The educational-toy company we supply wants a new kit from us for next year: a solar powered toy car that kids of eight and up build themselves. They point the panel at the sun, set the car down and off it goes. No batteries, and no tools or glue for the child. It's meant to teach, so the drive has to be in plain sight. Volume is 100,000 kits a year.

The built car goes in a display box, so keep it within 85 mm long, 70 mm wide and 100 mm high wherever the panel points, and under 70 g. It'll run on tables, gym floors and smooth paving, and 2.5 mm of clearance underneath is enough. Power is the same class as their other solar kits: 1.2 V and 0.09 W in full sun. With that it must start by itself, without a push, and do at least 0.4 m/s on a smooth level floor. The child should be able to tip the panel at least 20 degrees from level in any direction, and it has to stay where it's put. It will be handled with damp fingers and left on windowsills, and it shouldn't rust over a summer. It has to pass EN 71 and ASTM F963 for that age.

On money: they reopen the price every year and expect about 3% off each time, so I don't want a design that's already at its limit on day one. Aim for 2.80 dollars ex works with motor and panel but without the box. How we make it and who we buy from is up to you.

# The design

**Starting on 75 milliamps**

The panel gives 0.09 W at 1.2 V, so about 75 mA, and everything follows from that. An ordinary toy motor wants two or three times this current just to run free. I need a motor wound for low current, and I specify one to order: a round can 22.6 mm across and 28 mm long, starting on about 0.5 V and 30 mA. I plan on 0.25 N mm at 1,760 rpm in full sun and 0.32 N mm stalled. These are design values until samples are measured.

I plan on a car of 60 g, which weighs 0.59 N. With 28 mm wheels straight on the motor, the stalled push is 0.32/14 = 0.023 N, 4% of the weight. Rolling drag could eat all of that. One gear stage of 36 to 7 teeth gives 5.14 to 1. At 80% efficiency the stalled push becomes 0.32 × 5.14 × 0.8/14 = 0.094 N, or 16% of the weight. Speed is 1,760/5.14 = 342 rpm, and 342 × π × 28 mm is 0.50 m/s. A second stage would add push that I don't need, take speed that I do, and cost two more gears.

**Where a fat motor goes**

The can is large for an 85 mm car. Lying across the car with spur gears of the same tooth counts, its shaft would sit 43 × 0.55/2 = 11.8 mm from the axle. The can and a 2 mm axle already need 12.3 mm between centres, so they collide. A bigger gear would cure it, but would grow towards the floor.

Lying flat along the car, with its shaft at axle height, the can and a 0.5 mm clasp around it come within 14 − 11.8 = 2.2 mm of the floor. That misses the 2.5 mm. The rear axle would also have to pass behind everything mounted on the motor.

So the motor leans back at 35 degrees, its shaft pointing at the front axle. The rear axle passes underneath, 45.8 mm behind the front one, and the motor's high end is a natural place for the panel. The shaft meets the axle at a right angle, which suits a crown gear. It is 21.5 mm across and clears the floor by 14 − 10.75 = 3.25 mm. It is also the easiest gear for a child to understand, so it runs open.

Both gears are acetal, which runs dry. The crown's teeth reach 0.9 mm into the pinion's, with 0.35 mm left at the tips. Its hub runs out to within 0.02 mm of the right-hand bearing plate, which takes the thrust of the mesh. The right wheel's hub stands 0.25 mm off the other side of that plate. With the axle centred, as drawn, it can therefore float 0.27 mm without using up the tip clearance. But sliding the gear outward drags the axle along until the left hub stops it. The float is then 2 × 0.25 = 0.5 mm, and the teeth can bottom. The front axle must be shortened until the wheels' total play is safely under 0.35 mm.

**One strip of steel**

A moulded frame would be cheap at this volume, but its motor clip would be plastic too, and plastic that must grip for years on a hot windowsill relaxes. I use one piece of 0.5 mm DC01 steel from a progressive die. A wall square to the shaft locates the motor's 6.2 mm boss in a 6.3 mm hole. Two cheeks folded from the wall carry the front axle. A short floor carries two wider cheeks for the rear axle. A neck over the top opens into two wings that close round the can in flat facets. Each fold is 1.5 degrees overbent, for an estimated 55 N of grip. A tab on the right wing folds behind the motor once it is in.

The 2 mm axles run straight in 2.2 mm holes. With a friction of 0.2, the whole weight costs 0.2 × 0.59 N × 1 mm = 0.12 N mm, against about 1 N mm at the front axle. Bushes would buy almost nothing. The chassis is tumbled for the toy standards' edge rules, then plated with nickel after forming, so its cut edges are covered too.

**Wheels a child can't set wrong**

The rims are ABS with closed hubs. The axle bottoms in each hub, so pressing the wheel fully home sets the gap to the cheek. A plain press fit on 2 mm wire would need a closer bore than moulding holds cheaply. Instead the bore is 2.06 mm, with three narrow crush ribs on a 1.9 mm circle, and I estimate 30 N to press a wheel on. That holds 30 N × 1 mm = 30 N mm of torque, far above what the motor can give.

The tyres are TPE of 55 Shore A, moulded 3% under their seat and stretched on. With some 45% of the weight on the front wheels, 0.094 N of push asks for a friction of 0.094/0.27 = 0.35, which soft tyres should give on a clean floor. Rear wheels are 32.5 mm.

**Pointing at the sun**

With the sun 45 degrees up, a level panel catches 71% of the light. Tipped 20 degrees towards it, the panel catches 91%. A hinge would tip it about one axis only, and the child would have to choose between aiming the panel and aiming the car. So the tray sits on a 6 mm ball. It tips 32 degrees to each side. The panel lies 3 degrees steeper than its tray, so from level it goes 21 degrees nose up and 55 nose down.

The ball stands on a two-part ABS cap that hooks on the motor's end bell. Two spring jaws under the tray grip the ball. Each jaw bears on two lands set away from the axis of the fore and aft lean, because pressure at the axis itself would hold almost no moment.

The leads are the weak point of any solar toy, since a tug breaks the solder. Here they lie in slots in a rib of the tray. A forked TPE strap hooks behind the tray's lips, shuts those slots, and runs down behind the leads into the cap. There a bead pinches each lead's sleeve. The strap also pulls the panel back. With the leads and the panel's weight I estimate 7 N mm at most, against about 12 N mm of friction in the socket.

**From bag to floor**

Panel and motor arrive soldered together. The pinion needs about 80 N on its knurled shaft, too much for a child, so we press it on at the wiring bench. It still passes through the wall's hole.

The child stretches on the tyres and fits the rear axle. The front axle goes through one cheek, the crown gear and the other cheek. Next the leads go into the tray, then the strap's head, two foam pads and the panel. The upper cap hooks on the motor, the tray snaps on the ball, the strap's tails go over two pins, and the lower cap presses on. The motor slides into the clasp, pinion first, and the tab is folded. Last, the crown gear is slid until its hub meets the cheek. For service, the tray pulls off its ball.

**Against the brief**

- Size: met. The car is 76 mm long and 60 mm wide over the wheels. No corner of the tray is more than 34 mm from the ball, whose centre is 55.6 mm up and 30.7 mm behind the front axle. At any panel angle that stays under 90 mm high, 68 mm wide and 79 mm long.
- Mass: 60 g estimated against 70 g; to be weighed.
- Clearance: met, 3.25 mm at the crown gear.
- Supply: met, with a panel of 1.2 V and 0.09 W.
- Start without a push, and 0.4 m/s: 0.50 m/s calculated; to be tested with sample motors.
- Panel tips 20 degrees: met, with 21 nose up, 55 nose down and 32 sideways. Nose up is the tight one, and it sets the height of the tray's front wall. With the panel's front edge 1.2 mm lower, the panel would lie 5 degrees steeper than the tray instead of 3 and stop at 21 + 3 − 5 = 19.
- Panel stays put: missed once the jaws have relaxed; met on these figures while they are fresh, to be tested. ABS jaws relax, and at half their grip the strap could draw the panel back from the ends of its travel: 12/2 = 6 N mm against 7. The strap's bow must be thinner, so that strap, leads and weight together pull with well under 6 N mm; how thin has to be worked out, and it must still shield the leads.
- No tools or glue: to be tested with children. The foam pads bring their own adhesive. The lower cap needs about 50 N on its two pins, and the tab is stiff for a thumb.
- Drive in plain sight: met. Both gears run uncovered between the front cheeks, open to view from the front.
- Rust, EN 71 and ASTM F963: to be tested.
- Price: not costed. Before release I have to cost it against 2.80 dollars, with room for about 3% off each year. The single folded chassis, axles without bushes, one gear stage and no screws serve it. The motor made to order works against it.

The weakest place is the fold between wall and floor. It is 28.4 mm wide and 0.5 mm thick, so its section modulus is 1.18 mm³, and at 210 MPa it yields at 248 N mm. A hand pressing on the panel above its ball puts 30.7/45.8 = 67% of its force on the rear wheels, 25 mm behind the fold, so 248/(0.67 × 25) = 15 N is enough. A child who leans on the car will bend it, so this stays open: the fold needs stiffening ribs pressed across it, or thicker sheet.

Open points, not yet in the model that follows:

- Strap's pull: holds up release until a sample has been tried on relaxed jaws.
- Chassis fold: ribs or sheet to be sized for a leaning child.
- Front axle: new length to be worked out with the tolerances of folds and hubs.

design.py (build123d, millimetres) builds the pieces and their assembly, and ends with product, the parts list, where each made piece names the folder of its shop programs. Its other words: bodies: what moves as one, the first standing still; joins: how the copies of a body hold; joints: a tree, each at 0 in the pose drawn; holds_by: the pair that keeps a setting, or hand, or load; couples: gears, screws, belts and cables; rolls: how it runs on the floor; cables: drawn only; order: each copy with the way it comes from, and how far; show: about six seconds of the product at work; set: formed after fitting; along: threaded on before the wire is fixed; slings: cloth or cord fast to two bodies; yearly: how many are made in a year; spec: the ratings, loads, sizes and flows of such a product; turn: leaves its place by turning; drives: what moves each axis; tolerances: datums, sizes and fits that matter, by piece. Part 1 of 2:

FILE: design.py
"""Solar toy car: a folded steel chassis, one inclined motor, a crown gear on the front axle and a panel on a ball joint."""
from math import acos, cos, degrees, pi, radians, sin, sqrt, tan

from build123d import *


# ---- Layout. The car runs toward -x. The motor's frame has its origin on the front axle: x up the shaft, z across it.
WHEELBASE = 45.8
MOTOR_SLOPE = 35
PANEL_TILT = 14  # nose down, as set
BALL_X, BALL_Z = 49, 16.5  # the ball's centre in the motor's frame

# ---- Axles
AXLE_D, AXLE_CHAMFER = 2, 0.25
AXLE_HOLE = AXLE_D + 0.2  # runs in the cheeks
BORE_PLAY = 0.06  # of the plain wire in hubs and crown gear
RIBS, RIB_GRIP, RIB_ARC, RIB_RAMP = 3, 0.1, 8, 0.5  # narrow crush ribs in those bores are so much tighter than the wire
FIT_BAND = [-0.035, 0.035]  # on the moulded diameters that grip: ribs' crests, the cap's pins and the pinion's land
AXLE_BORE = AXLE_D + BORE_PLAY
HUB_RIB_L, CROWN_RIB_L = 2, 0.8  # a thumb presses a wheel on with about 30 N, and slides the crown gear with about 13

# ---- Wheels. z runs outward from the flange's inner face; "inner" is that face's distance from the car's middle,
# and "play" the gap on each side between hub and cheek.
FRONT = dict(d=28, inner=17.2, axle=44, cheek=15.1, play=0.25, face_d=20.4, dish_d=16.4, dish=2.5, window_d=14.4, hub_d=6.4, spoke=3, phase=174)
REAR = dict(d=32.5, inner=20.5, axle=52, cheek=17.5, play=0.25, face_d=25.2, dish_d=21, dish=3, window_d=17.2, hub_d=6.8, spoke=3.6, phase=0)
WHEEL_W, TREAD_R, TREAD_MID, SHOULDER_R, BEAD_R = 9.6, 13, 4.8, 1.5, 0.4
RIM_RECESS, RIM_CHAMFER, RIM_WALL, RIM_WEB = 0.3, 0.6, 1, 1.3
FLANGE_T, FLANGE_H = 0.9, 0.5
TREAD_T = 1.8
TYRE_STRETCH = 0.03  # the tyre's bore is this share under its seat
DISH_LEAN, HUB_RECESS, HUB_CHAMFER, WINDOW_R, SPOKES = 1, 1, 0.55, 1, 3
BOSS_D, BOSS_NOSE_D, BORE_FUNNEL = 4.6, 3.6, 1.4  # the hub's inner end
SPOKE_RIB_T, SPOKE_RIB_H = 1, 3
DRAFT, LEAD_IN = 1, 0.3

# ---- Gears. The mesh pushes the crown gear's hub against the right cheek, as drawn; the axle's end play only takes it deeper.
# It has 0.2 of backlash there, and 0.1 at the other end of the play.
MODULE, PINION_TEETH, CROWN_TEETH, PRESSURE_ANGLE = 0.55, 7, 36, 14.5
PINION_SHIFT, BACKLASH = 0.65, 0.03
PINION_TIP_D, PINION_ROOT_D, PINION_ROOT_R, PINION_X, PINION_L = 5.4, 2.9, 0.15, 6.5, 5.3
SHAFT_D = 1.5
PINION_BORE, PINION_LAND = SHAFT_D - 0.08, 2  # a short land at the front is pressed on the shaft's knurl
PINION_GUIDE, PINION_LEAD_IN = SHAFT_D + 0.02, 0.2  # the rest of the bore slips on and sets the pinion square
SHAFT_KNURL_TEETH, SHAFT_KNURL_DEPTH = 10, 0.08
CROWN_D, CROWN_INNER_D = 21.5, 18.6
CROWN_TIP, CROWN_ROOT, CROWN_WEB, CROWN_BACK = 1.8, 3.05, 3.9, 5.1  # from the car's middle
CROWN_TOOTH = [(CROWN_INNER_D / 2 + 0.02, 0.28, 0.55), (9.7, 0.42, 0.8), (CROWN_D / 2 - 0.05, 0.26, 1.26)]  # radius, thickness at tip and root
CROWN_HUB_D, CROWN_NOSE_D, CROWN_NOSE_GAP = 4.4, 3.9, 0.02
RATIO = CROWN_TEETH / PINION_TEETH

# ---- Motor, along its own z from the can's front face to the rear. It is taken as wound and sized to order, not from a catalogue.
MOTOR_X = 17.5
CAN_D, CAN_L, CAN_WALL, CAN_R = 22.6, 26.5, 0.5, 1
STEP_D, STEP_L = 18.8, 3.9  # the can's narrower front
NOSE_D, NOSE_L = 6.2, 1.8
BELL_FLANGE, BELL_SKIRT, BELL_WALL = 1.4, 3, 1.2
MOTOR_L = CAN_L + BELL_FLANGE
TAIL_D, TAIL_L = 5.2, 3  # the rear bearing's boss
NOTCH_W, NOTCH_L = 2.4, 2.5
KEY_W, KEY_L, KEY_T = 4, 2.6, 1.2  # the cap's two hooks
HOOK_DROP, HOOK_PLAY = 0.9, 0.05
STAKE_W, STAKE_L, STAKE_DEPTH = 2.8, 1.5, 0.6
BUSH_D, BUSH_L = 3.5, 1.8
MAGNET_T, MAGNET_Z, MAGNET_L, MAGNET_ARC = 1.6, 5.2, 13, 128  # thin rubber ferrite and a wide air gap, so that the rotor hardly cogs
MAGNET_SPRING_X, MAGNET_SPRING_D = 9, 0.6
ROTOR_D, STACK_Z, STACK_L, POLE_W, SHOE_T, SHOE_ARC, CORE_D = 15.8, 6.7, 10, 2, 1, 108, 4.4
COIL_T, COIL_FROM, COIL_TO = 1.5, 2.4, 6
COMMUTATOR_D, COMMUTATOR_Z, COMMUTATOR_L = 3.6, 20, 5.5
TERMINAL_Y, TERMINAL_W, TERMINAL_T, TERMINAL_L = 8.8, 1.3, 0.3, 2.4
BRUSH_Z, BRUSH_W = 23.8, 1.2
LEAD_D, SLEEVE_D, SLEEVE_FROM, SLEEVE_L = 1.3, 2.2, 0.2, 10.6

SHEET, BEND_R = 0.5, 0.4
FLOOR_SLOPE, FLOOR_L, FLOOR_NECK = 24, 13, 1.4
KNEE = CAN_D / 2  # the wall meets the floor this far under the motor's axis
CLASP_IN = CAN_D / 2 - 0.03  # as it sits on the can
CLASP_FREE = 1.5  # each fold of the wings is bent so many degrees further: they press on the can with 55 N in all, at 210 MPa
CLASP_FROM, CLASP_TO, CLASP_GAP, FACET_ANGLE = 22.7, 41.3, 3.2, 45
TAB_FACET, TAB_W, TAB_R = 3, 3, 0.3  # a tab on the right wing's lower facet is folded behind the motor once that is in
TAB_NECK, TAB_SHOULDER, TAB_TIP, TAB_PLAY = 10.4, 9.6, 9, 0.1  # from the motor's axis: its head lies between the cap's bar and leg
SLOT_L, SLOT_W, WING_R = 10.6, 3, 1
NOSE_HOLE = NOSE_D + 0.1
CHEEK_TOP, CHEEK_FOOT, CHEEK_R = 8.9, -10.7, 9.9
WALL_BOW = (10.2, 10.7, 9)  # the wall's upper edge, between cheek and clasp
WALL_HALF = FRONT["cheek"] - SHEET - BEND_R
FLOOR_HALF = REAR["cheek"] - SHEET - BEND_R
FACET_HALF = (CLASP_IN - BEND_R) * tan(radians(FACET_ANGLE / 2))
CHEEK_ROOT = MOTOR_X - SHEET - BEND_R
CROWN_HUB_END = FRONT["cheek"] - SHEET - CROWN_NOSE_GAP
FRONT_CHEEK = [(CHEEK_ROOT, CHEEK_TOP, 0), (-CHEEK_R, 16.6, 11.6), (-CHEEK_R, -CHEEK_R, 9.7), (4.1, -CHEEK_R, 7), (6.8, -7.2, 1), (CHEEK_ROOT, CHEEK_FOOT, 0)]
REAR_CHEEK = [(FLOOR_NECK, BEND_R, 0), (-0.2, 5, 10), (-0.2, 19.4, 11), (33.8, 36.8, 14.5), (33.8, 1.2, 11), (FLOOR_L + 2, 1.2, 2), (FLOOR_L, BEND_R, 0)]

# ---- Cap, in the motor's frame: a cross of a bar and two legs, split along the bar
CAP_FROM, CAP_TO = MOTOR_X + MOTOR_L, 53.6
BAR_HALF, BAR_H, BAR_R, BAR_LEAN, SEAM = 11.5, 4.4, 0.9, 0.15, 0.3
LEG_HALF, LEG_H, LEG_R = 3.9, 11, 1.5
LEG_SLANT = (50.2, 6.6)  # the slanted rear facet: where it leaves the top, and how high it meets the back
LEG_ARCH = 70  # on the upper half that facet is so many degrees of a cone
CAP_WALL = 1
PORT_IN, PORT_OUT, PORT_H = 4.1, 10.2, 3.3
PIN_Y, PIN_D, POST_D, PIN_BOSS_D, PIN_BOSS_H = 6.6, 1.7, 2.6, 3.8, 6.2
PINCH_R = 0.5  # a bead in each port pinches the lead's sleeve against the post, behind the solder joint
PIN_BORE, PIN_RIB_L = PIN_D + BORE_PLAY, 2  # ribs as in the hubs hold each pin with about 25 N
TAIL_SEAT = TAIL_D + 0.04  # the halves close round the motor's rear boss
HOOK_TIP, HOOK_FACE = LEG_H - KEY_T - HOOK_DROP, CAP_FROM - BELL_WALL - HOOK_PLAY
STALK_D, STALK_FOOT_D = 3.1, 4.2
BALL_D, NECK_D, NECK_L = 6, 2.6, 3.7  # NECK_L: from the ball's centre to the full stalk

# ---- Tray, about the ball's centre
TRAY_FRONT, TRAY_REAR, TRAY_HALF, TRAY_R = -26.3, 11.2, 18.8, 0.9
TRAY_WALL, LIP_T = 0.95, 1.6
UNDER_FRONT, UNDER_REAR, STEP_FROM, STEP_TO = 5.7, 4.3, -7.5, 1.3
RIM_FRONT, RIM_KINK, PANEL_SLOPE = 8.9, -19, 3
STRAP_NOTCH, LEAD_NOTCH = 8.2, 3.8
WINDOW = (-13.8, STEP_FROM - 0.5, 5)  # from, to, half width
SIDE_SLOT = (-22, STEP_FROM - 0.5, 16.5, 1.3)  # from, to, place, width
SOCKET_FRONT, SOCKET_REAR, SOCKET_HALF, SOCKET_END = -3.6, 4.2, 4.4, -2.3
CUP_D, JAW_PRELOAD = BALL_D - 0.06, 0.22  # each jaw is drawn as moulded, so much closer than it sits, and presses with 7 N
RELIEF_D, RELIEF_DEPTH = 5, 0.15  # a smaller hollow in each cup: the ball bears on two lands, well off the axis that the panel leans about
JAW_T, JAW_GAP, JAW_FACE, JAW_TOP = 1.4, 0.9, 1.95, -0.1
JAW_MOUTH = [(3.6, SOCKET_END), (2.5, -1.5), (JAW_FACE, -0.95)]  # lead-in, and a lip that reaches 0.3 under the ball as it sits
JAW_WINDOW_IN, JAW_WINDOW_R, JAW_FLARE = 1.5, 0.7, 0.4
KEEL_T, KEEL_FOOT = 1, 2  # the lands press the ball up into its hollow
SLIT_W, SLIT_TOP, GUSSET_T, GUSSET_REACH = 3.3, 1.4, 1, 10.5
JAW_REAR = SOCKET_REAR - GUSSET_T - JAW_GAP
HEAD_RIBS = (6.5, 14)  # carry the strap's head
GRIP_X, GRIP_SLOT = 7.2, LEAD_D - 0.2  # a slotted rib grips the leads, and the strap's head shuts its slots
LOOP_Y = 6.6  # the leads swing out so far under the panel: slack to lift it by while they and the strap are laid

# ---- Panel, from the middle of its underside's front edge
PANEL_AT = (-25.1, 8.1)  # in the tray
PANEL_L, PANEL_W, BOARD_T, DOME_H, DOME_SHOULDER = 33.6, 35.2, 0.8, 1.5, 6
CELL_L, CELL_W, CELL_T, FINGERS, FINGER_W, BUS_W, GRID_T = 28.6, 29, 0.3, 14, 0.12, 0.35, 0.05
SOLDER_X, SOLDER_Y, SOLDER_D, SOLDER_T = 14, 2.2, 2.6, 0.2
PAD_L, PAD_W, PAD_T, PAD_R, PAD_X, PAD_Y = 7, 8, 1.5, 0.5, 14, 10.5

# ---- Strap: the tyres' TPE of 55 Shore A. With leads and weight it turns the panel back with 7 N mm at most; the socket holds 12.
STRAP_T, STRAP_R, STRAP_TOP = 1.8, 12.35, 9.3  # STRAP_TOP: its outer face in the tray
STRAP_HALF_HEAD, STRAP_HALF_TAIL, FORK_HALF, FORK_HALF_TAIL, FORK_Z = 7.9, 9.6, 3, 4.3, 16.8
GROOVE_PITCH, GROOVE_R, GROOVE_DEPTH = 2.4, 0.6, 0.45
HEAD_L, HEAD_HALF = 3.6, 17.4
TAIL_FROM = CAP_FROM + 0.8
TAIL_HOLE = PIN_D + 0.1

# ---- Frames
FRONT_Z, REAR_Z = FRONT["d"] / 2, REAR["d"] / 2
MOTOR_FRAME = Pos(0, 0, FRONT_Z) * Rot(0, -MOTOR_SLOPE, 0)
ALONG_SHAFT = MOTOR_FRAME * Plane.YZ.location  # z up the shaft, x along the axle
MOTOR_PLACE = ALONG_SHAFT * Pos(0, 0, MOTOR_X)
KNEE_ANGLE = 90 - MOTOR_SLOPE - FLOOR_SLOPE
FLOOR_IN_MOTOR = Pos(MOTOR_X, 0, -KNEE) * Rot(0, 90 - KNEE_ANGLE, 0)
TRAY_IN_MOTOR = Pos(BALL_X, 0, BALL_Z) * Rot(0, MOTOR_SLOPE - PANEL_TILT, 0)
TRAY_FRAME = MOTOR_FRAME * TRAY_IN_MOTOR
PANEL_IN_TRAY = Pos(PANEL_AT[0], 0, PANEL_AT[1]) * Rot(0, -PANEL_SLOPE, 0)
PANEL_FRAME = TRAY_FRAME * PANEL_IN_TRAY
REAR_AXLE_ON_FLOOR = ((MOTOR_FRAME * FLOOR_IN_MOTOR).inverse() * Pos(WHEELBASE, 0, REAR_Z)).position
STRAP_LEAN = MOTOR_SLOPE - PANEL_TILT  # between the strap's head and its tails
STRAP_Z = STRAP_R - PORT_H  # the centre of the strap's bow
STRAP_X = BALL_X + (STRAP_TOP - STRAP_R - (STRAP_Z - BALL_Z) * cos(radians(STRAP_LEAN))) / sin(radians(STRAP_LEAN))
UP = (Align.CENTER, Align.CENTER, Align.MIN)
SLANT = tan(radians(DRAFT))


def outline(corners):
    """A face through (x, y) or (x, y, corner radius)."""
    with BuildSketch(mode=Mode.PRIVATE) as sketch:
        with BuildLine():
            Polyline(*[c[:2] for c in corners], close=True)
        make_face()
        for x, y, radius in (c for c in corners if len(c) > 2 and c[2]):
            fillet(sketch.vertices().sort_by_distance((x, y, 0))[0], radius)
    face = sketch.sketch_local.face()
    return face if face.normal_at().Z > 0 else -face


def mirrored(half):
    """A whole outline from the half that has x >= 0."""
    return [*half, *[(-x, *rest) for x, *rest in reversed(half) if x]]


def polar(radius, angle):
    return radius * cos(radians(angle)), radius * sin(radians(angle))


def octagon(across, radius):
    """The clasp's section: flats at `across` from the axis."""
    return outline([(*polar(across / cos(radians(FACET_ANGLE / 2)), (k + 0.5) * FACET_ANGLE), radius) for k in range(360 // FACET_ANGLE)])


# ---------------------------------------------------------------- chassis
KNEE_SETBACK = BEND_R * tan(radians(KNEE_ANGLE / 2))
WALL_OUTLINE = [(WALL_HALF, KNEE_SETBACK - KNEE, 0), (WALL_HALF, CHEEK_TOP, 0), WALL_BOW, (FACET_HALF, CLASP_IN - BEND_R, 0)]
FLOOR_OUTLINE = [(WALL_HALF, KNEE_SETBACK, 0), (WALL_HALF, FLOOR_NECK, 0.4), (FLOOR_HALF, FLOOR_NECK, 0), (FLOOR_HALF, FLOOR_L, 0)]
TAB_FRAME = Rot(-TAB_FACET * FACET_ANGLE, 0, 0)  # z points out through the tab's facet
TAB_FOLD_X, TAB_FOLD_Z = CAP_FROM - BEND_R, CLASP_IN - BEND_R


def fold(section_plane, centre, start, angle, length):
    """The metal of one bend: a ring sector about `centre`, drawn out along the plane's normal."""
    with BuildSketch(section_plane, mode=Mode.PRIVATE) as sector:
        with Locations(centre):
            Circle(BEND_R + SHEET)
            Circle(BEND_R, mode=Mode.SUBTRACT)
            add(outline([(0, 0), *[polar(4 * SHEET, start + k * angle / 2) for k in range(3)]]), mode=Mode.INTERSECT)
    return extrude(sector.sketch, length, mode=Mode.PRIVATE)


def tab_head():
    """The tab beyond its fold, as (across, down from the fold, corner radius). Its slanted edges meet the cap, and keep the motor from turning."""
    sides = []
    for side, face in ((-1, BAR_H), (1, LEG_HALF)):
        wide, narrow = (r - (face + TAB_PLAY) * sqrt(2) for r in (TAB_SHOULDER, TAB_TIP))
        corners = [(TAB_W / 2, TAB_FOLD_Z, 0), (TAB_W / 2, TAB_NECK, TAB_R), (wide, TAB_NECK, TAB_R), (wide, TAB_SHOULDER, TAB_R), (narrow, TAB_TIP, TAB_R)]
        sides += [(side * across, TAB_FOLD_Z - r, radius) for across, r, radius in corners][::-side]
    return sides


def folded_tab():
    with BuildPart(mode=Mode.PRIVATE) as tab:
        add(fold(Plane.XZ.offset(-TAB_W / 2), (TAB_FOLD_X, TAB_FOLD_Z), 0, 90, TAB_W))
        with BuildSketch(Plane.YZ.offset(CAP_FROM)):
            add(outline([(across, TAB_FOLD_Z - down, radius) for across, down, radius in tab_head()]))
        extrude(amount=SHEET)
    return tab.part


def chassis_with(tab):
    """The chassis with the end of its tab, folded or still flat."""
    floor = Plane(FLOOR_IN_MOTOR)
    with BuildPart() as chassis:
        # motor wall
        with BuildSketch(Plane.YZ.offset(MOTOR_X)):
            add(outline(mirrored(WALL_OUTLINE)))
            Circle(NOSE_HOLE / 2, mode=Mode.SUBTRACT)
        extrude(amount=-SHEET)
        # floor
        add(fold(Plane.XZ.offset(-WALL_HALF), (MOTOR_X + BEND_R, KNEE_SETBACK - KNEE), 180, KNEE_ANGLE, 2 * WALL_HALF))
        with BuildSketch(floor):
            add(outline([(along, across, r) for across, along, r in mirrored(FLOOR_OUTLINE)]))
        extrude(amount=-SHEET)
        # clasp: a neck, and two wings that close round the can
        add(fold(Plane.XZ.offset(-FACET_HALF), (MOTOR_X + BEND_R, CLASP_IN - BEND_R), 90, 90, 2 * FACET_HALF))
        with Locations((MOTOR_X + BEND_R, 0, CLASP_IN)):
            Box(CLASP_FROM - MOTOR_X - BEND_R, 2 * FACET_HALF, SHEET, align=(Align.MIN, Align.CENTER, Align.MIN))
        with BuildSketch(Plane.YZ.offset(CLASP_FROM)):
            add(octagon(CLASP_IN + SHEET, BEND_R + SHEET))
            add(octagon(CLASP_IN, BEND_R), mode=Mode.SUBTRACT)
        extrude(amount=CLASP_TO - CLASP_FROM)
        with BuildSketch(Plane.XY.offset(-CLASP_IN)):  # the gap between the wings' tips
            with Locations(((CLASP_FROM + CLASP_TO) / 2, 0)):
                Rectangle(CLASP_TO - CLASP_FROM, CLASP_GAP + 2 * WING_R)
                with GridLocations(0, CLASP_GAP + 4 * WING_R, 1, 2):
                    RectangleRounded(CLASP_TO - CLASP_FROM, 4 * WING_R, WING_R, mode=Mode.SUBTRACT)
        extrude(amount=-SHEET, mode=Mode.SUBTRACT)
        with BuildSketch(Plane.XZ):
            with Locations(((CLASP_FROM + CLASP_TO) / 2, 0)):
                SlotOverall(SLOT_L, SLOT_W)
        extrude(amount=CAN_D, both=True, mode=Mode.SUBTRACT)
        with Locations(TAB_FRAME):
            with Locations((CLASP_TO, 0, CLASP_IN)):
                Box(TAB_FOLD_X - CLASP_TO, TAB_W, SHEET, align=(Align.MIN, Align.CENTER, Align.MIN))
            add(tab)
        # cheeks, with the axles' bearing holes
        with BuildPart(mode=Mode.PRIVATE) as cheeks:
            add(fold(Plane.XY.offset(CHEEK_FOOT), (CHEEK_ROOT, -WALL_HALF), 270, 90, CHEEK_TOP - CHEEK_FOOT))
            with BuildSketch(Plane.XZ.offset(FRONT["cheek"])):
                add(outline(FRONT_CHEEK))
                Circle(AXLE_HOLE / 2, mode=Mode.SUBTRACT)
            extrude(amount=-SHEET)
            add(fold(Plane(FLOOR_IN_MOTOR * Plane.YZ.offset(FLOOR_NECK).location), (-FLOOR_HALF, BEND_R), 180, 90, FLOOR_L - FLOOR_NECK))
            with BuildSketch(Plane(FLOOR_IN_MOTOR * Plane.XZ.offset(REAR["cheek"]).location)):
                add(outline(REAR_CHEEK))
                with Locations((REAR_AXLE_ON_FLOOR.X, REAR_AXLE_ON_FLOOR.Z)):
                    Circle(AXLE_HOLE / 2, mode=Mode.SUBTRACT)
            extrude(amount=-SHEET)
            mirror(about=Plane.XZ)
        add(cheeks.part)
    return chassis.part


def make_chassis():
    return chassis_with(folded_tab())


# ---------------------------------------------------------------- axles and wheels
def axle(wheel):
    with BuildPart() as rod:
        Cylinder(AXLE_D / 2, wheel["axle"])
        chamfer(rod.edges().filter_by(GeomType.CIRCLE), AXLE_CHAMFER)
    return rod.part


def make_front_axle():
    return axle(FRONT)


def make_rear_axle():
    return axle(REAR)


def bore_ribs(shaft, start, length):
    """The ribs in a bore for a shaft of that diameter, which enters along +z over their ramps."""
    bore, crest, ramp = (shaft + BORE_PLAY) / 2, (shaft - RIB_GRIP) / 2, start - RIB_RAMP
    with BuildPart(mode=Mode.PRIVATE) as ribs:
        with BuildSketch(Plane.XZ):
            add(outline([(bore + 0.1, ramp), (bore, ramp), (crest, start), (crest, start + length), (bore + 0.1, start + length)]))
        rib = revolve(axis=Axis.Z, revolution_arc=RIB_ARC, mode=Mode.PRIVATE)
        with PolarLocations(0, RIBS):
            add(rib)
    return ribs.part


def rim_levels(wheel):
    """The rim's outer face, and the outer and inner face of its spokes."""
    face = WHEEL_W - RIM_RECESS
    return face, face - wheel["dish"], face - wheel["dish"] - RIM_WEB


def tyre_seat(wheel, stretch=0.0):
    """The stepped seat that rim and tyre share, from the flange outward."""
    face, web, _ = rim_levels(wheel)
    barrel, lip = (wheel["d"] / 2 - TREAD_T) * (1 - stretch), wheel["face_d"] / 2 * (1 - stretch)
    return [(barrel, FLANGE_T), (barrel - SLANT * (web - FLANGE_T), web, 0.5), (lip + SLANT * (face - RIM_CHAMFER - web), web, 0.3), (lip, face - RIM_CHAMFER)]


def rim(wheel):
    face, web, back = rim_levels(wheel)
    barrel, hub, top = wheel["d"] / 2 - TREAD_T, wheel["hub_d"] / 2, face - HUB_RECESS
    nose, bore_end = wheel["cheek"] + wheel["play"] - wheel["inner"], wheel["axle"] / 2 - wheel["inner"]
    dish_foot, groove = wheel["dish_d"] / 2 - DISH_LEAN, wheel["face_d"] / 2 - RIM_WALL
    with BuildPart() as part:
        with BuildSketch(Plane.XZ):
            add(outline([
                (barrel - RIM_WALL, 0), (barrel + FLANGE_H, 0), (barrel + FLANGE_H, FLANGE_T), *tyre_seat(wheel), (wheel["face_d"] / 2 - RIM_CHAMFER, face),
                (wheel["dish_d"] / 2, face, 0.3), (dish_foot, web), (hub, web),
                (hub - 0.15, top - HUB_CHAMFER), (hub - 0.15 - HUB_CHAMFER, top), (0, top),
                (0, bore_end), (AXLE_BORE / 2, bore_end), (AXLE_BORE / 2, nose + BORE_FUNNEL), (AXLE_BORE / 2 + LEAD_IN, nose),
                (BOSS_NOSE_D / 2, nose), (BOSS_D / 2, nose + 1), (BOSS_D / 2 + SLANT * (back - nose), back, 0.5),
                (dish_foot + RIM_WALL, back), (groove - 0.6, web + 1.2, 0.25), (groove - 0.05, web + 1.2, 0.25), (groove, back),  # cores out the lip
                (barrel - RIM_WALL - SLANT * back, back, 0.3)]))
        revolve(axis=Axis.Z)
        # three windows leave three spokes
        with BuildSketch(Plane.XY.offset(back)) as windows:
            Circle(wheel["window_d"] / 2 - 0.05)
            Circle(hub + 0.05, mode=Mode.SUBTRACT)
            with PolarLocations(0, SPOKES):
                Rectangle(wheel["d"], wheel["spoke"], align=(Align.MIN, Align.CENTER), mode=Mode.SUBTRACT)
            fillet([v for v in windows.vertices() if Vector(v.X, v.Y).length > hub + 1], WINDOW_R)
        extrude(amount=RIM_WEB, mode=Mode.SUBTRACT)
        # a rib behind each spoke
        with BuildPart(mode=Mode.PRIVATE) as rib:
            with BuildSketch(Plane.YZ.offset(BOSS_NOSE_D / 2)):
                add(outline(mirrored([(SPOKE_RIB_T / 2, back - SPOKE_RIB_H), (SPOKE_RIB_T / 2 + SLANT * SPOKE_RIB_H / 2, back)])))
            extrude(amount=dish_foot + RIM_WALL - 0.1 - BOSS_NOSE_D / 2)
        with PolarLocations(0, SPOKES):
            add(rib.part)
        add(bore_ribs(AXLE_D, bore_end - HUB_RIB_L, HUB_RIB_L))
    return part.part


def make_front_rim():
    return rim(FRONT)


def make_rear_rim():
    return rim(REAR)


def tyre(wheel):
    seat, radius = tyre_seat(wheel, TYRE_STRETCH), wheel["d"] / 2
    with BuildPart() as part:
        with BuildSketch(Plane.XZ) as section:
            add(outline([(radius + 1, FLANGE_T), *seat, (wheel["face_d"] / 2 + RIM_RECESS, WHEEL_W), (radius + 1, WHEEL_W)]))
            with Locations((radius - TREAD_R, TREAD_MID)):
                Circle(TREAD_R, mode=Mode.INTERSECT)
            for z, r in ((WHEEL_W, SHOULDER_R), (FLANGE_T, BEAD_R)):
                fillet(section.vertices().sort_by_distance((radius, z, 0))[0], r)
        revolve(axis=Axis.Z)
    return part.part


def make_front_tyre():
    return tyre(FRONT)


def make_rear_tyre():
    return tyre(REAR)


# ---------------------------------------------------------------- gears
def flank_angle(radius):
    """Half the angle of a pinion tooth at that radius."""
    pitch_r, alpha = MODULE * PINION_TEETH / 2, radians(PRESSURE_ANGLE)
    roll = acos(min(pitch_r * cos(alpha) / radius, 1))
    thickness = MODULE * (pi / 2 + 2 * PINION_SHIFT * tan(alpha)) - BACKLASH
    return degrees(thickness / (2 * pitch_r) + tan(alpha) - alpha - tan(roll) + roll)


def make_pinion():
    base, tip = MODULE * PINION_TEETH / 2 * cos(radians(PRESSURE_ANGLE)), PINION_TIP_D / 2
    flank = [base, (base + tip) / 2, tip]
    with BuildPart() as pinion:
        with BuildSketch(mode=Mode.PRIVATE) as tooth:
            with BuildLine():
                for side in (1, -1):
                    ThreePointArc(*[polar(r, side * flank_angle(r)) for r in flank])
                    Line((0, 0), polar(base, side * flank_angle(base)))
                ThreePointArc(polar(tip, flank_angle(tip)), (tip, 0), polar(tip, -flank_angle(tip)))
            make_face()
        with BuildSketch() as section:
            Circle(PINION_ROOT_D / 2)
            with PolarLocations(0, PINION_TEETH):
                add(tooth.sketch)
            fillet([v for v in section.vertices() if Vector(v.X, v.Y).length < PINION_ROOT_D / 2 + 0.01], PINION_ROOT_R)
        extrude(amount=PINION_L)
        with BuildSketch(Plane.XZ):
            land, guide = PINION_BORE / 2, PINION_GUIDE / 2
            add(outline([
                (0, 0), (land, 0), (land, PINION_LAND), (guide, PINION_LAND + PINION_LEAD_IN),
                (guide, PINION_L - PINION_LEAD_IN), (guide + PINION_LEAD_IN, PINION_L), (0, PINION_L)]))
        revolve(axis=Axis.Z, mode=Mode.SUBTRACT)
    return pinion.part


def make_crown_gear():
    """z is the distance from the car's middle; the teeth point to -z."""
    outer, inner, bore = CROWN_D / 2, CROWN_INNER_D / 2, AXLE_BORE / 2
    with BuildPart() as gear:
        with BuildSketch(Plane.XZ):
            add(outline([
                (inner, CROWN_ROOT), (outer, CROWN_ROOT), (outer - 0.05, CROWN_BACK, 0.3), (CROWN_HUB_D / 2, CROWN_BACK, 0.5), (CROWN_NOSE_D / 2, CROWN_HUB_END, 0.3),
                (bore + LEAD_IN, CROWN_HUB_END), (bore, CROWN_HUB_END - LEAD_IN), (bore, CROWN_WEB + LEAD_IN), (bore + LEAD_IN, CROWN_WEB), (inner - 0.2, CROWN_WEB, 0.3)]))
        revolve(axis=Axis.Z)
        with BuildPart(mode=Mode.PRIVATE) as tooth:
            for radius, tip, root in CROWN_TOOTH:
                with BuildSketch(Plane.YZ.offset(radius)):
                    add(outline(mirrored([(tip / 2, CROWN_TIP), (root / 2, CROWN_ROOT)])))
            loft(ruled=True)
        with PolarLocations(0, CROWN_TEETH, start_angle=180 / CROWN_TEETH):
            add(tooth.part)
        add(bore_ribs(AXLE_D, CROWN_HUB_END - LEAD_IN - CROWN_RIB_L, CROWN_RIB_L))
    return gear.part


# ---------------------------------------------------------------- motor, bought as one unit
CAN_IN = CAN_D / 2 - CAN_WALL
SHAFT_END = MOTOR_L + TAIL_L - BELL_WALL


def key_notch():
    """Two notches in can and end bell, where the cap hooks on."""
    front, ledge = MOTOR_L - KEY_L - HOOK_PLAY, LEG_H - KEY_T - HOOK_PLAY
    with BuildPart(mode=Mode.PRIVATE) as notches:
        with BuildSketch(Plane.YZ):
            add(outline([(ledge - HOOK_DROP, front), (CAN_D, front), (CAN_D, MOTOR_L), (ledge, MOTOR_L), (ledge, MOTOR_L - BELL_WALL), (ledge - HOOK_DROP, MOTOR_L - BELL_WALL)]))
        extrude(amount=KEY_W / 2 + HOOK_PLAY, both=True)
        mirror(about=Plane.XZ)
    return notches.part


def stake_pockets():
    """Where a tongue of the can is pressed into the end bell, ahead of each notch."""
    with BuildPart(mode=Mode.PRIVATE) as pockets:
        with Locations((0, 0, MOTOR_L - KEY_L - HOOK_PLAY)):
            with GridLocations(0, CAN_D, 1, 2):
                Box(KEY_W + 2 * HOOK_PLAY, 2 * (CAN_WALL + STAKE_DEPTH + 0.2), STAKE_L, align=(Align.CENTER, Align.CENTER, Align.MAX))
    return pockets.part


def make_motor_can():
    with BuildPart() as can:
        with BuildSketch(Plane.XZ):
            add(outline([
                (BUSH_D / 2, -NOSE_L), (NOSE_D / 2, -NOSE_L, 0.4), (NOSE_D / 2, 0), (STEP_D / 2, 0, CAN_R), (STEP_D / 2, STEP_L, 0.3), (CAN_D / 2, STEP_L, CAN_R), (CAN_D / 2, CAN_L),
                (CAN_IN, CAN_L), (CAN_IN, STEP_L + CAN_WALL, CAN_R - CAN_WALL), (STEP_D / 2 - CAN_WALL, STEP_L + CAN_WALL, 0.3 + CAN_WALL),
                (STEP_D / 2 - CAN_WALL, CAN_WALL, CAN_R - CAN_WALL), (BUSH_D / 2, CAN_WALL)]))
        revolve(axis=Axis.Z)
        with Locations((0, 0, CAN_L - NOTCH_L)):
            Box(CAN_D + 1, NOTCH_W, NOTCH_L, align=UP, mode=Mode.SUBTRACT)
        add([key_notch(), stake_pockets()], mode=Mode.SUBTRACT)
        with BuildSketch(Plane.YZ):  # the two staked tongues
            tip, top = MOTOR_L - KEY_L - HOOK_PLAY - 0.1, CAN_D / 2 - 0.1
            root = tip + 0.1 - STAKE_L
            add(outline([(top, root), (top - STAKE_DEPTH, tip), (top - STAKE_DEPTH - CAN_WALL, tip), (top - CAN_WALL, root)]))
            mirror(about=Plane.YZ)
        extrude(amount=STAKE_W / 2, both=True)
    return can.part


def make_motor_end_bell():
    with BuildPart() as bell:
        with BuildSketch(Plane.XZ):
            add(outline([
                (CAN_IN - BELL_WALL, CAN_L - BELL_SKIRT), (CAN_IN, CAN_L - BELL_SKIRT), (CAN_IN, CAN_L), (CAN_D / 2, CAN_L), (CAN_D / 2, MOTOR_L, 0.4),
                (TAIL_D / 2, MOTOR_L), (TAIL_D / 2, MOTOR_L + TAIL_L, 0.4), (0, MOTOR_L + TAIL_L), (0, SHAFT_END + 0.1), (BUSH_D / 2, SHAFT_END + 0.1),
                (BUSH_D / 2, MOTOR_L - BELL_WALL), (CAN_IN - BELL_WALL, MOTOR_L - BELL_WALL)]))
        revolve(axis=Axis.Z)
        with BuildSketch(Plane.XY.offset(CAN_L - NOTCH_L)):  # two lugs in the can's notches
            Circle(CAN_D / 2)
            Circle(CAN_IN - 0.1, mode=Mode.SUBTRACT)
            Rectangle(CAN_D + 1, NOTCH_W, mode=Mode.INTERSECT)
        extrude(amount=NOTCH_L)
        with Locations((CAN_D / 2, 0, MOTOR_L), (-CAN_D / 2, 0, MOTOR_L)):
            Box(2.4, 3.8, 1.2, mode=Mode.SUBTRACT)
        with Locations((TERMINAL_Y, 0, MOTOR_L), (-TERMINAL_Y, 0, MOTOR_L)):
            Box(TERMINAL_T, TERMINAL_W, 4 * BELL_WALL, mode=Mode.SUBTRACT)
        add([key_notch(), stake_pockets()], mode=Mode.SUBTRACT)
    return bell.part


def make_motor_bush():
    with BuildPart() as bush:
        Cylinder(BUSH_D / 2, BUSH_L, align=UP)
        Cylinder(SHAFT_D / 2 + 0.02, BUSH_L, align=UP, mode=Mode.SUBTRACT)
    return bush.part


def make_motor_magnet():
    with BuildPart() as magnet:
        with BuildSketch(Plane.XZ.rotated((0, 0, -MAGNET_ARC / 2))):
            with Locations((CAN_IN - MAGNET_T, MAGNET_Z)):
                Rectangle(MAGNET_T, MAGNET_L, align=Align.MIN)
        revolve(axis=Axis.Z, revolution_arc=MAGNET_ARC)
    return magnet.part


def make_motor_magnet_spring():
    """A hairpin that spreads the two magnets against the can."""
    half_gap, wire = radians(90 - MAGNET_ARC / 2), MAGNET_SPRING_D / 2
    leg = MAGNET_SPRING_X * tan(half_gap) - (wire - 0.02) / cos(half_gap)
    with BuildPart() as spring:
        with BuildLine(Plane.YZ.offset(MAGNET_SPRING_X)) as path:
            FilletPolyline((leg, MAGNET_Z + MAGNET_L), (leg, MAGNET_Z), (-leg, MAGNET_Z), (-leg, MAGNET_Z + MAGNET_L), radius=leg - 1)
        with BuildSketch(Plane.XY.offset(MAGNET_Z + MAGNET_L)):
            with Locations((MAGNET_SPRING_X, leg)):
                Circle(wire)
        sweep(path=path.line)
    return spring.part


def make_motor_brush():
    """A terminal through the end bell, and a leaf that lies on the commutator."""
    touch = COMMUTATOR_D / 2
    with BuildPart() as brush:
        with Locations((TERMINAL_Y, 0, BRUSH_Z)):
            Box(TERMINAL_T, TERMINAL_W, MOTOR_L + TERMINAL_L - BRUSH_Z, align=UP)
        with BuildSketch(Plane.XY.offset(BRUSH_Z)):
            add(outline([(TERMINAL_Y, 0.3), (TERMINAL_Y, 0.5), (4, touch + 0.15), (-1.5, touch + 0.15), (-1.5, touch), (4, touch)]))
        extrude(amount=BRUSH_W)
    return brush.part


def make_motor_shaft():
    with BuildPart() as shaft:
        with Locations((0, 0, PINION_X - MOTOR_X)):
            Cylinder(SHAFT_D / 2, SHAFT_END + MOTOR_X - PINION_X, align=UP)
        chamfer(shaft.edges().filter_by(GeomType.CIRCLE), 0.15)
        with BuildSketch(Plane.XY.offset(PINION_X - MOTOR_X)):
            with PolarLocations(SHAFT_D / 2, SHAFT_KNURL_TEETH):
                RegularPolygon(SHAFT_KNURL_DEPTH, 4)
        extrude(amount=PINION_L, mode=Mode.SUBTRACT)
        with Locations((0, 0, -NOSE_L + BUSH_L + 0.05), (0, 0, SHAFT_END - BUSH_L - 0.55)):  # thrust washers
            Cylinder(BUSH_D / 2 - 0.3, 0.5, align=UP)
    return shaft.part


def make_motor_armature():
    with BuildPart() as stack:
        with BuildSketch(Plane.XY.offset(STACK_Z)):
            Circle(ROTOR_D / 2)
            Circle(ROTOR_D / 2 - SHOE_T, mode=Mode.SUBTRACT)
            with PolarLocations(0, 3, start_angle=60):
                add(outline([(0, 0), polar(ROTOR_D, SHOE_ARC / 2 - 60), polar(ROTOR_D, 60 - SHOE_ARC / 2)]), mode=Mode.SUBTRACT)
            with PolarLocations(0, 3):
                Rectangle(ROTOR_D / 2 - SHOE_T / 2, POLE_W, align=(Align.MIN, Align.CENTER))
            Circle(CORE_D / 2)
            Circle(SHAFT_D / 2 - 0.01, mode=Mode.SUBTRACT)
        extrude(amount=STACK_L)
    return stack.part


def make_motor_coil():
    with BuildPart() as coil:
        with BuildSketch(Plane.YZ.offset(COIL_FROM)):
            with Locations((0, STACK_Z + STACK_L / 2)):
                RectangleRounded(POLE_W + 2 * COIL_T, STACK_L + 2 * COIL_T, COIL_T)
                Rectangle(POLE_W, STACK_L, mode=Mode.SUBTRACT)
        extrude(amount=COIL_TO - COIL_FROM)
    return coil.part


def make_motor_commutator():
    with BuildPart() as commutator:
        with BuildSketch(Plane.XY.offset(COMMUTATOR_Z)):
            Circle(COMMUTATOR_D / 2)
            with PolarLocations(COMMUTATOR_D / 2, 3):
                Rectangle(0.6, 0.25, mode=Mode.SUBTRACT)
            Circle(SHAFT_D / 2, mode=Mode.SUBTRACT)
        extrude(amount=COMMUTATOR_L)
    return commutator.part


def make_sleeve():
    with BuildPart() as sleeve:
        Cylinder(SLEEVE_D / 2, SLEEVE_L, align=UP)
        Cylinder(LEAD_D / 2, SLEEVE_L, align=UP, mode=Mode.SUBTRACT)
    return sleeve.part


# ---------------------------------------------------------------- cap
def cap_section(shrink, groove=0.0):
    """Half of the cross, in y and z; every side but the seam lies `shrink` further in. `groove` bevels the seam's edge."""
    bar, high, leg, top = BAR_HALF - shrink, BAR_H - shrink, LEG_HALF - shrink, LEG_H - shrink
    seam = [(bar - groove, 0), (bar, groove)] if groove else [(bar, 0)]
    return outline(mirrored([*seam, (bar - BAR_LEAN, high, BAR_R), (leg, high), (leg - SLANT * LEG_H, top, LEG_R)]))


def port_section(side, grow):
    return outline([(side * (PORT_IN - grow), -1), (side * (PORT_OUT + grow), -1), (side * (PORT_OUT + grow), PORT_H + grow), (side * (PORT_IN - grow), PORT_H + grow)])


def slanted_facet(side):
    return outline([(LEG_SLANT[0], side * LEG_H), (CAP_TO, side * LEG_SLANT[1]), (CAP_TO + 1, side * LEG_SLANT[1]), (CAP_TO + 1, side * (LEG_H + 1)), (LEG_SLANT[0], side * (LEG_H + 1))])


def hook_section(side, top):
    """A hook that reaches over the end bell's wall and drops in front of it."""
    front, under = CAP_FROM - KEY_L, LEG_H - KEY_T
    corners = [(CAP_FROM + 0.5, top), (front, top, 0.3), (front + 0.1, HOOK_TIP), (HOOK_FACE - LEAD_IN, HOOK_TIP), (HOOK_FACE, HOOK_TIP + LEAD_IN), (HOOK_FACE, under), (CAP_FROM + 0.5, under)]
    return outline([(x, side * z, *radius) for x, z, *radius in corners])


def make_upper_cap():
    """Drawn along x, parted through ball and pins."""
    stations = [(x, SLANT * abs(x - BALL_X)) for x in (CAP_FROM, BALL_X, CAP_TO)]
    hollow_end = CAP_TO - CAP_WALL - 0.2
    with BuildPart() as cap:
        for x, draft in stations:
            with BuildSketch(Plane.YZ.offset(x)):
                add(cap_section(draft, SEAM))
        loft(ruled=True)
        with BuildSketch(Plane.XZ.rotated((-LEG_ARCH / 2, 0, 0))):
            add(outline([(LEG_SLANT[0] - 1, LEG_H + 1), (CAP_TO, sqrt(LEG_SLANT[1] ** 2 + LEG_HALF ** 2)), (CAP_TO, LEG_H + 1)]))
        revolve(axis=Axis.X, revolution_arc=LEG_ARCH, mode=Mode.SUBTRACT)
        # ports for the leads and the strap's tails
        for side in (1, -1):
            for x, draft in stations:
                with BuildSketch(Plane.YZ.offset(x)):
                    add(port_section(side, draft))
            loft(ruled=True, mode=Mode.SUBTRACT)
        # seat on the motor's rear boss, and a hollow in the leg
        with BuildSketch(Plane.XY):
            seat = TAIL_SEAT / 2
            add(outline([(CAP_FROM, 0), (CAP_FROM, seat + LEAD_IN), (CAP_FROM + LEAD_IN, seat), (CAP_FROM + TAIL_L, seat), (hollow_end, seat - 0.2), (hollow_end, 0)]))
        revolve(axis=Axis.X, mode=Mode.SUBTRACT)
        with BuildPart(mode=Mode.PRIVATE) as hollow:
            with BuildSketch(Plane.YZ.offset(CAP_FROM)):
                with Locations((0, seat + CAP_WALL)):
                    Rectangle(2 * (LEG_HALF - CAP_WALL - 0.2), HOOK_TIP - seat - CAP_WALL - 0.1, align=(Align.CENTER, Align.MIN))
            extrude(amount=hollow_end - CAP_FROM, taper=DRAFT)
            with BuildSketch(Plane.XZ):
                with Locations((-CAP_WALL, -CAP_WALL / 2)):
                    add(slanted_facet(1))
            extrude(amount=BAR_HALF, both=True, mode=Mode.SUBTRACT)
        add(hollow.part, mode=Mode.SUBTRACT)
        with BuildSketch(Plane.XZ):
            add(hook_section(1, LEG_H - stations[0][1]))
        extrude(amount=KEY_W / 2, both=True)
        # stalk and ball
        with BuildSketch(Plane.XZ):
            stalk = [(0, LEG_H - 1.3), (STALK_FOOT_D / 2, LEG_H - 1.3), (STALK_D / 2, LEG_H + 1.1), (STALK_D / 2, BALL_Z - NECK_L), (NECK_D / 2, BALL_Z - BALL_D / 2 + 0.2), (NECK_D / 2, BALL_Z), (0, BALL_Z)]
            add(outline([(BALL_X + r, z) for r, z in stalk]))
        revolve(axis=Axis((BALL_X, 0, 0), (0, 0, 1)))
        with Locations((BALL_X, 0, BALL_Z)):
            Sphere(BALL_D / 2)
        # two posts hold the strap's tails down; their pins go through the tails into the lower half
        with BuildPart(mode=Mode.PRIVATE) as post:
            with BuildSketch(Plane.XZ):
                foot, end = STRAP_T - PORT_H, -PIN_BOSS_H - LEAD_IN
                add(outline([(0, end), (PIN_D / 2 - LEAD_IN, end), (PIN_D / 2, end + LEAD_IN), (PIN_D / 2, foot), (POST_D / 2, foot), (POST_D / 2, PORT_H + 0.3), (0, PORT_H + 0.3)]))
            revolve(axis=Axis.Z)
        with Locations((BALL_X, PIN_Y, 0), (BALL_X, -PIN_Y, 0)):
            add(post.part)
        with Locations((BALL_X, PORT_OUT, 0), (BALL_X, -PORT_OUT, 0)):
            Cylinder(PINCH_R, PORT_H + 0.3, align=UP)
    return cap.part

LOWER_CAP_SIDE = [(CAP_FROM + SLANT * HOOK_TIP, 0), (CAP_TO, 0), (CAP_TO - SLANT * LEG_SLANT[1], -LEG_SLANT[1]), (LEG_SLANT[0], -LEG_H), (CAP_FROM, -LEG_H), (CAP_FROM, -HOOK_TIP)]


def make_lower_cap():
    """Drawn along z, parted at the seam."""
    with BuildPart() as cap:
        with BuildSketch(Plane.YZ.offset(CAP_FROM)):
            add(cap_section(0), rotation=180)
        extrude(amount=CAP_TO - CAP_FROM)
        with BuildSketch(Plane.XZ):
            add(outline(LOWER_CAP_SIDE))
        extrude(amount=BAR_HALF + 1, both=True, mode=Mode.INTERSECT)
        with BuildSketch(Plane.YZ.offset(CAP_FROM)):
            for side in (1, -1):
                add(outline([(side * (PORT_IN - 0.06), 0), (side * (PORT_OUT + 0.06), 0), (side * PORT_OUT, -PORT_H), (side * PORT_IN, -PORT_H)]))
        extrude(amount=CAP_TO - CAP_FROM, mode=Mode.SUBTRACT)
        with Locations((BALL_X, PORT_OUT, -PORT_H), (BALL_X, -PORT_OUT, -PORT_H)):
            Cylinder(PINCH_R, PORT_H, align=UP)
        # bosses for the upper half's pins
        with Locations((BALL_X, PIN_Y, -PIN_BOSS_H), (BALL_X, -PIN_Y, -PIN_BOSS_H)):
            Cone(PIN_BOSS_D / 2, PIN_BOSS_D / 2 + 0.1, PIN_BOSS_H - BAR_H, align=UP)
        with Locations((BALL_X, PIN_Y, -PORT_H), (BALL_X, -PIN_Y, -PORT_H)):
            CounterSinkHole(PIN_BORE / 2, PIN_BORE / 2 + LEAD_IN, PIN_BOSS_H - PORT_H, counter_sink_angle=90)
        ribs = bore_ribs(PIN_D, PIN_BOSS_H - PIN_RIB_L, PIN_RIB_L)
        with Locations([Pos(BALL_X, side * PIN_Y) * Rot(180, 0, 0) for side in (1, -1)]):
            add(ribs)
        # hook, seat on the motor's rear boss, and a hollow in the leg
        with BuildSketch(Plane.XZ):
            add(hook_section(-1, LEG_H))
        extrude(amount=KEY_W / 2, both=True)
        with Locations(Plane.YZ.offset(CAP_FROM)):
            Cylinder(TAIL_SEAT / 2, TAIL_L + 0.3, align=UP, mode=Mode.SUBTRACT)
        with BuildSketch(Plane.XZ):
            front, rear = CAP_FROM + CAP_WALL + 0.2, CAP_TO - CAP_WALL - 0.2
            add(outline([(front, 0), (rear, 0), (rear - 0.15, -LEG_SLANT[1] + 0.5), (LEG_SLANT[0] - 0.5, CAP_WALL + 0.2 - LEG_H), (front + SLANT * LEG_H, CAP_WALL + 0.2 - LEG_H)]))
        with BuildPart(mode=Mode.PRIVATE) as sides:
            with BuildSketch(Plane.YZ.offset(CAP_FROM)):
                add(outline(mirrored([(PORT_IN - CAP_WALL - 0.05, 0), (PORT_IN - CAP_WALL - 0.5, -LEG_H)])))
            extrude(amount=CAP_TO - CAP_FROM)
        add(extrude(amount=LEG_HALF, both=True, mode=Mode.PRIVATE) & sides.part, mode=Mode.SUBTRACT)
    return cap.part


# ---------------------------------------------------------------- tray, panel and strap
def underside(lift=0.0):
    return [(TRAY_FRONT - 1, UNDER_FRONT + lift), (STEP_FROM, UNDER_FRONT + lift), (STEP_TO, UNDER_REAR + lift), (TRAY_REAR + 1, UNDER_REAR + lift)]


LIP_X = TRAY_REAR - LIP_T
TRAY_TOP = RIM_FRONT + (LIP_X - RIM_KINK) * tan(radians(PANEL_SLOPE))
JAW_BACK, JAW_ROOT = SOCKET_HALF + 0.1 - JAW_T, UNDER_FRONT + 0.4
RIM_LINE = [(TRAY_FRONT - 1, RIM_FRONT), (RIM_KINK, RIM_FRONT), (LIP_X, TRAY_TOP), (TRAY_REAR + 1, TRAY_TOP)]


def tray_hull():
    """The tray's outside, before it is hollowed."""
    with BuildPart(mode=Mode.PRIVATE) as hull:
        with BuildSketch(Plane.XY.offset(TRAY_TOP)):
            with Locations(((TRAY_FRONT + TRAY_REAR) / 2, 0)):
                RectangleRounded(TRAY_REAR - TRAY_FRONT + 0.1, 2 * TRAY_HALF + 0.1, TRAY_R)
        extrude(amount=-TRAY_TOP, taper=DRAFT * 0.6)
        with BuildSketch(Plane.XZ):
            add(outline([*underside(), *reversed(RIM_LINE)]))
        extrude(amount=TRAY_HALF + 1, both=True, mode=Mode.INTERSECT)
    return hull.part


def jaw_windows():
    """The two openings in the floor above the jaws' lips."""
    with BuildSketch(mode=Mode.PRIVATE) as windows:
        with Locations([((SOCKET_FRONT + JAW_REAR) / 2, side * (JAW_WINDOW_IN + JAW_BACK) / 2) for side in (1, -1)]):
            RectangleRounded(JAW_REAR - SOCKET_FRONT + 2 * JAW_WINDOW_R, JAW_BACK - JAW_WINDOW_IN, JAW_WINDOW_R)
    return windows.sketch


def make_tray():
    floor, head = UNDER_REAR + TRAY_WALL, STRAP_TOP - STRAP_T
    with BuildPart() as tray:
        add(tray_hull())
        # pocket for the panel
        with BuildPart(mode=Mode.PRIVATE) as pocket:
            with BuildSketch(Plane.XY.offset(floor)):
                with Locations((TRAY_FRONT + TRAY_WALL, 0)):
                    Rectangle(LIP_X - TRAY_FRONT - TRAY_WALL, 2 * (TRAY_HALF - TRAY_WALL - 0.05), align=(Align.MIN, Align.CENTER))
            extrude(amount=TRAY_TOP, taper=-DRAFT * 0.6)
            with BuildSketch(Plane.XZ):
                add(outline([*underside(TRAY_WALL), (TRAY_REAR + 1, TRAY_TOP + 1), (TRAY_FRONT - 1, TRAY_TOP + 1)]))
            extrude(amount=TRAY_HALF, both=True, mode=Mode.INTERSECT)
            # seats for the foam pads, and ribs under the strap's head
            with BuildSketch(Plane(PANEL_IN_TRAY).offset(-PAD_T)):
                with Locations((PAD_X, PAD_Y), (PAD_X, -PAD_Y)):
                    Rectangle(PAD_L + 0.4, PAD_W + 0.4)
            extrude(amount=-1.5, taper=-2 * PANEL_SLOPE, mode=Mode.SUBTRACT)
            with BuildSketch(Plane.XY.offset(head)):
                with Locations([(LIP_X + 0.5, side * y) for y in HEAD_RIBS for side in (1, -1)]):
                    Rectangle(HEAD_L + 0.5, TRAY_WALL, align=(Align.MAX, Align.CENTER))
            extrude(amount=floor - head, taper=-DRAFT, mode=Mode.SUBTRACT)
        add(pocket.part, mode=Mode.SUBTRACT)
        # notch between the rear lips: wide for the strap, narrow under it for the leads
        with BuildSketch(Plane.YZ.offset(LIP_X - 0.01)):
            add(outline(mirrored([(LEAD_NOTCH, floor), (LEAD_NOTCH + 0.1, head), (STRAP_NOTCH, head), (STRAP_NOTCH + 0.1, TRAY_TOP, 0.7), (STRAP_NOTCH + 2, TRAY_TOP), (STRAP_NOTCH + 2, TRAY_TOP + 1)])))
        extrude(amount=LIP_T + 1, mode=Mode.SUBTRACT)
        # window and side slots in the floor
        with BuildSketch(Plane.XY.offset(UNDER_FRONT)):
            with Locations((WINDOW[0], 0)):
                Rectangle(WINDOW[1] - WINDOW[0], 2 * WINDOW[2], align=(Align.MIN, Align.CENTER))
            with Locations((SIDE_SLOT[0], SIDE_SLOT[2]), (SIDE_SLOT[0], -SIDE_SLOT[2])):
                Rectangle(SIDE_SLOT[1] - SIDE_SLOT[0], SIDE_SLOT[3], align=(Align.MIN, Align.CENTER))
        extrude(amount=2 * TRAY_WALL, taper=-DRAFT, mode=Mode.SUBTRACT)
        # the socket's rear wall, with an arch for the stalk and two gussets on each side
        with BuildPart():
            with BuildSketch(Plane.XY.offset(SOCKET_END)):
                with Locations((SOCKET_REAR, 0)):
                    Rectangle(GUSSET_T, 2 * SOCKET_HALF, align=(Align.MAX, Align.CENTER))
            extrude(amount=floor - SOCKET_END, taper=-DRAFT * 0.6)
            for side in (1, -1):
                for z, rear, out, grow in ((SOCKET_END + 0.1, SOCKET_REAR + 0.1, SOCKET_HALF + 0.1, 0), (UNDER_REAR, TRAY_REAR - 0.1, GUSSET_REACH, 0.1)):
                    with BuildSketch(Plane.XY.offset(z)):
                        x0, x1, y0, y1 = SOCKET_REAR - GUSSET_T - grow, SOCKET_REAR - 0.1 + grow, SOCKET_HALF - GUSSET_T - grow, SOCKET_HALF - 0.1 + grow
                        add(outline([(x, side * y) for x, y in ((x0, y0), (rear, y0), (rear, y1), (x1, y1), (x1, out), (x0, out))]))
                loft(ruled=True)
            with BuildSketch(Plane.YZ):
                add(outline(mirrored([(SOCKET_HALF - GUSSET_T - 0.1, SOCKET_END), (SLIT_W / 2 + 0.1, JAW_MOUTH[1][1]), (SLIT_W / 2, SLIT_TOP, SLIT_W / 2 - 0.2)])))
            extrude(amount=SOCKET_REAR + 1, mode=Mode.SUBTRACT)
        # two spring jaws, each with a cupped lip under a window in the floor, and a keel over the ball
        with BuildSketch(Plane.XY.offset(UNDER_REAR)):
            add(jaw_windows())
        extrude(amount=UNDER_FRONT + TRAY_WALL - UNDER_REAR, mode=Mode.SUBTRACT)
        with BuildPart():
            for z, grow in ((SOCKET_END, -0.06), (UNDER_REAR - 2 * JAW_FLARE, 0), (UNDER_REAR, JAW_FLARE), (JAW_ROOT, JAW_FLARE + 0.02)):
                with BuildSketch(Plane.XY.offset(z)):
                    with Locations(((SOCKET_FRONT + JAW_REAR) / 2, 0)):
                        Rectangle(JAW_REAR - SOCKET_FRONT + 2 * grow, 2 * (SOCKET_HALF + 0.1 + grow))
            loft(ruled=True)
            with BuildSketch(Plane.YZ):
                add(outline(mirrored([*JAW_MOUTH, (JAW_FACE, JAW_TOP), (JAW_BACK - 0.05, JAW_TOP), (JAW_BACK, JAW_ROOT)])))
            extrude(amount=SOCKET_REAR + 1, both=True, mode=Mode.SUBTRACT)
            for side in (1, -1):
                with Locations(Pos(0, -side * JAW_PRELOAD) * Rot(-side * 90, 0, 0)):
                    Sphere(CUP_D / 2, arc_size1=0, align=None, mode=Mode.SUBTRACT)
                    with Locations((0, 0, (CUP_D - RELIEF_D) / 2 + RELIEF_DEPTH)):
                        Sphere(RELIEF_D / 2, arc_size1=0, align=None, mode=Mode.SUBTRACT)
        with BuildPart():
            with BuildSketch(Plane.XY.offset(KEEL_FOOT)):
                with Locations((SOCKET_FRONT, 0)):
                    Rectangle(SOCKET_REAR - GUSSET_T / 2 - SOCKET_FRONT, KEEL_T, align=(Align.MIN, Align.CENTER))
            extrude(amount=floor - KEEL_FOOT, taper=-DRAFT * 0.6)
            Sphere(BALL_D / 2, rotation=(90, 0, 0), mode=Mode.SUBTRACT)
        # grip for the leads
        with BuildPart():
            with BuildSketch(Plane.XY.offset(head)):
                with Locations((GRIP_X, 0)):
                    Rectangle(TRAY_WALL, 2 * (SOLDER_Y + LEAD_D + 0.5))
            extrude(amount=floor - head, taper=-DRAFT)
            with BuildSketch(Plane.YZ):
                with Locations((SOLDER_Y, 0), (-SOLDER_Y, 0)):
                    add(outline(mirrored([(GRIP_SLOT / 2, floor + 0.4, 0.4), (GRIP_SLOT / 2, head - LEAD_IN), (GRIP_SLOT / 2 + LEAD_IN, head)])))
            extrude(amount=TRAY_REAR, mode=Mode.SUBTRACT)
    return tray.part


def make_foam_pad():
    with BuildPart() as pad:
        with BuildSketch():
            RectangleRounded(PAD_L, PAD_W, PAD_R)
        extrude(amount=PAD_T)
    return pad.part


def make_panel_board():
    with BuildPart() as board:
        Box(PANEL_L, PANEL_W, BOARD_T, align=(Align.MIN, Align.CENTER, Align.MIN))
    return board.part


def make_panel_cell():
    with BuildPart() as cell:
        with Locations((PANEL_L / 2, 0, BOARD_T)):
            Box(CELL_L, CELL_W, CELL_T, align=UP)
    return cell.part


def make_panel_grid():
    with BuildPart() as grid:
        with BuildSketch(Plane.XY.offset(BOARD_T + CELL_T)):
            with Locations((PANEL_L / 2, 0)):
                with GridLocations(0, CELL_W / FINGERS, 1, FINGERS):
                    Rectangle(CELL_L, FINGER_W)
                with GridLocations(CELL_L - BUS_W, 0, 2, 1):
                    Rectangle(BUS_W, CELL_W)
        extrude(amount=GRID_T)
    return grid.part


def make_panel_dome():
    with BuildPart() as dome:
        for across, normal, width, mode in (((1, 0, 0), (0, -1, 0), PANEL_L, Mode.ADD), ((0, 1, 0), (1, 0, 0), PANEL_W, Mode.INTERSECT)):
            with BuildSketch(Plane((PANEL_L / 2, 0, BOARD_T), x_dir=across, z_dir=normal)):
                with BuildLine():
                    flat = width / 2 - DOME_SHOULDER
                    EllipticalCenterArc((flat, 0), DOME_SHOULDER, DOME_H, 0, arc_size=90)
                    Line((flat, DOME_H), (0, DOME_H))
                    Line((0, 0), (width / 2, 0))
                    mirror(about=Plane.YZ)
                make_face()
            extrude(amount=PANEL_W, both=True, mode=mode)
        add([make_panel_cell(), make_panel_grid()], mode=Mode.SUBTRACT)
    return dome.part


def make_panel_solder_pad():
    with BuildPart() as pad:
        Cylinder(SOLDER_D / 2, SOLDER_T, align=(Align.CENTER, Align.CENTER, Align.MAX))
    return pad.part


def in_motor(x, z):
    """A point of the tray's middle plane, as x and z of the motor's frame."""
    point = (TRAY_IN_MOTOR * Pos(x, 0, z)).position
    return point.X, point.Z


def on_bow(radius, angle):
    x, z = polar(radius, angle)
    return STRAP_X + x, STRAP_Z + z


BOW_FROM, BOW_TO = 90 - STRAP_LEAN, -90
HEAD_TO = LIP_X - 0.05
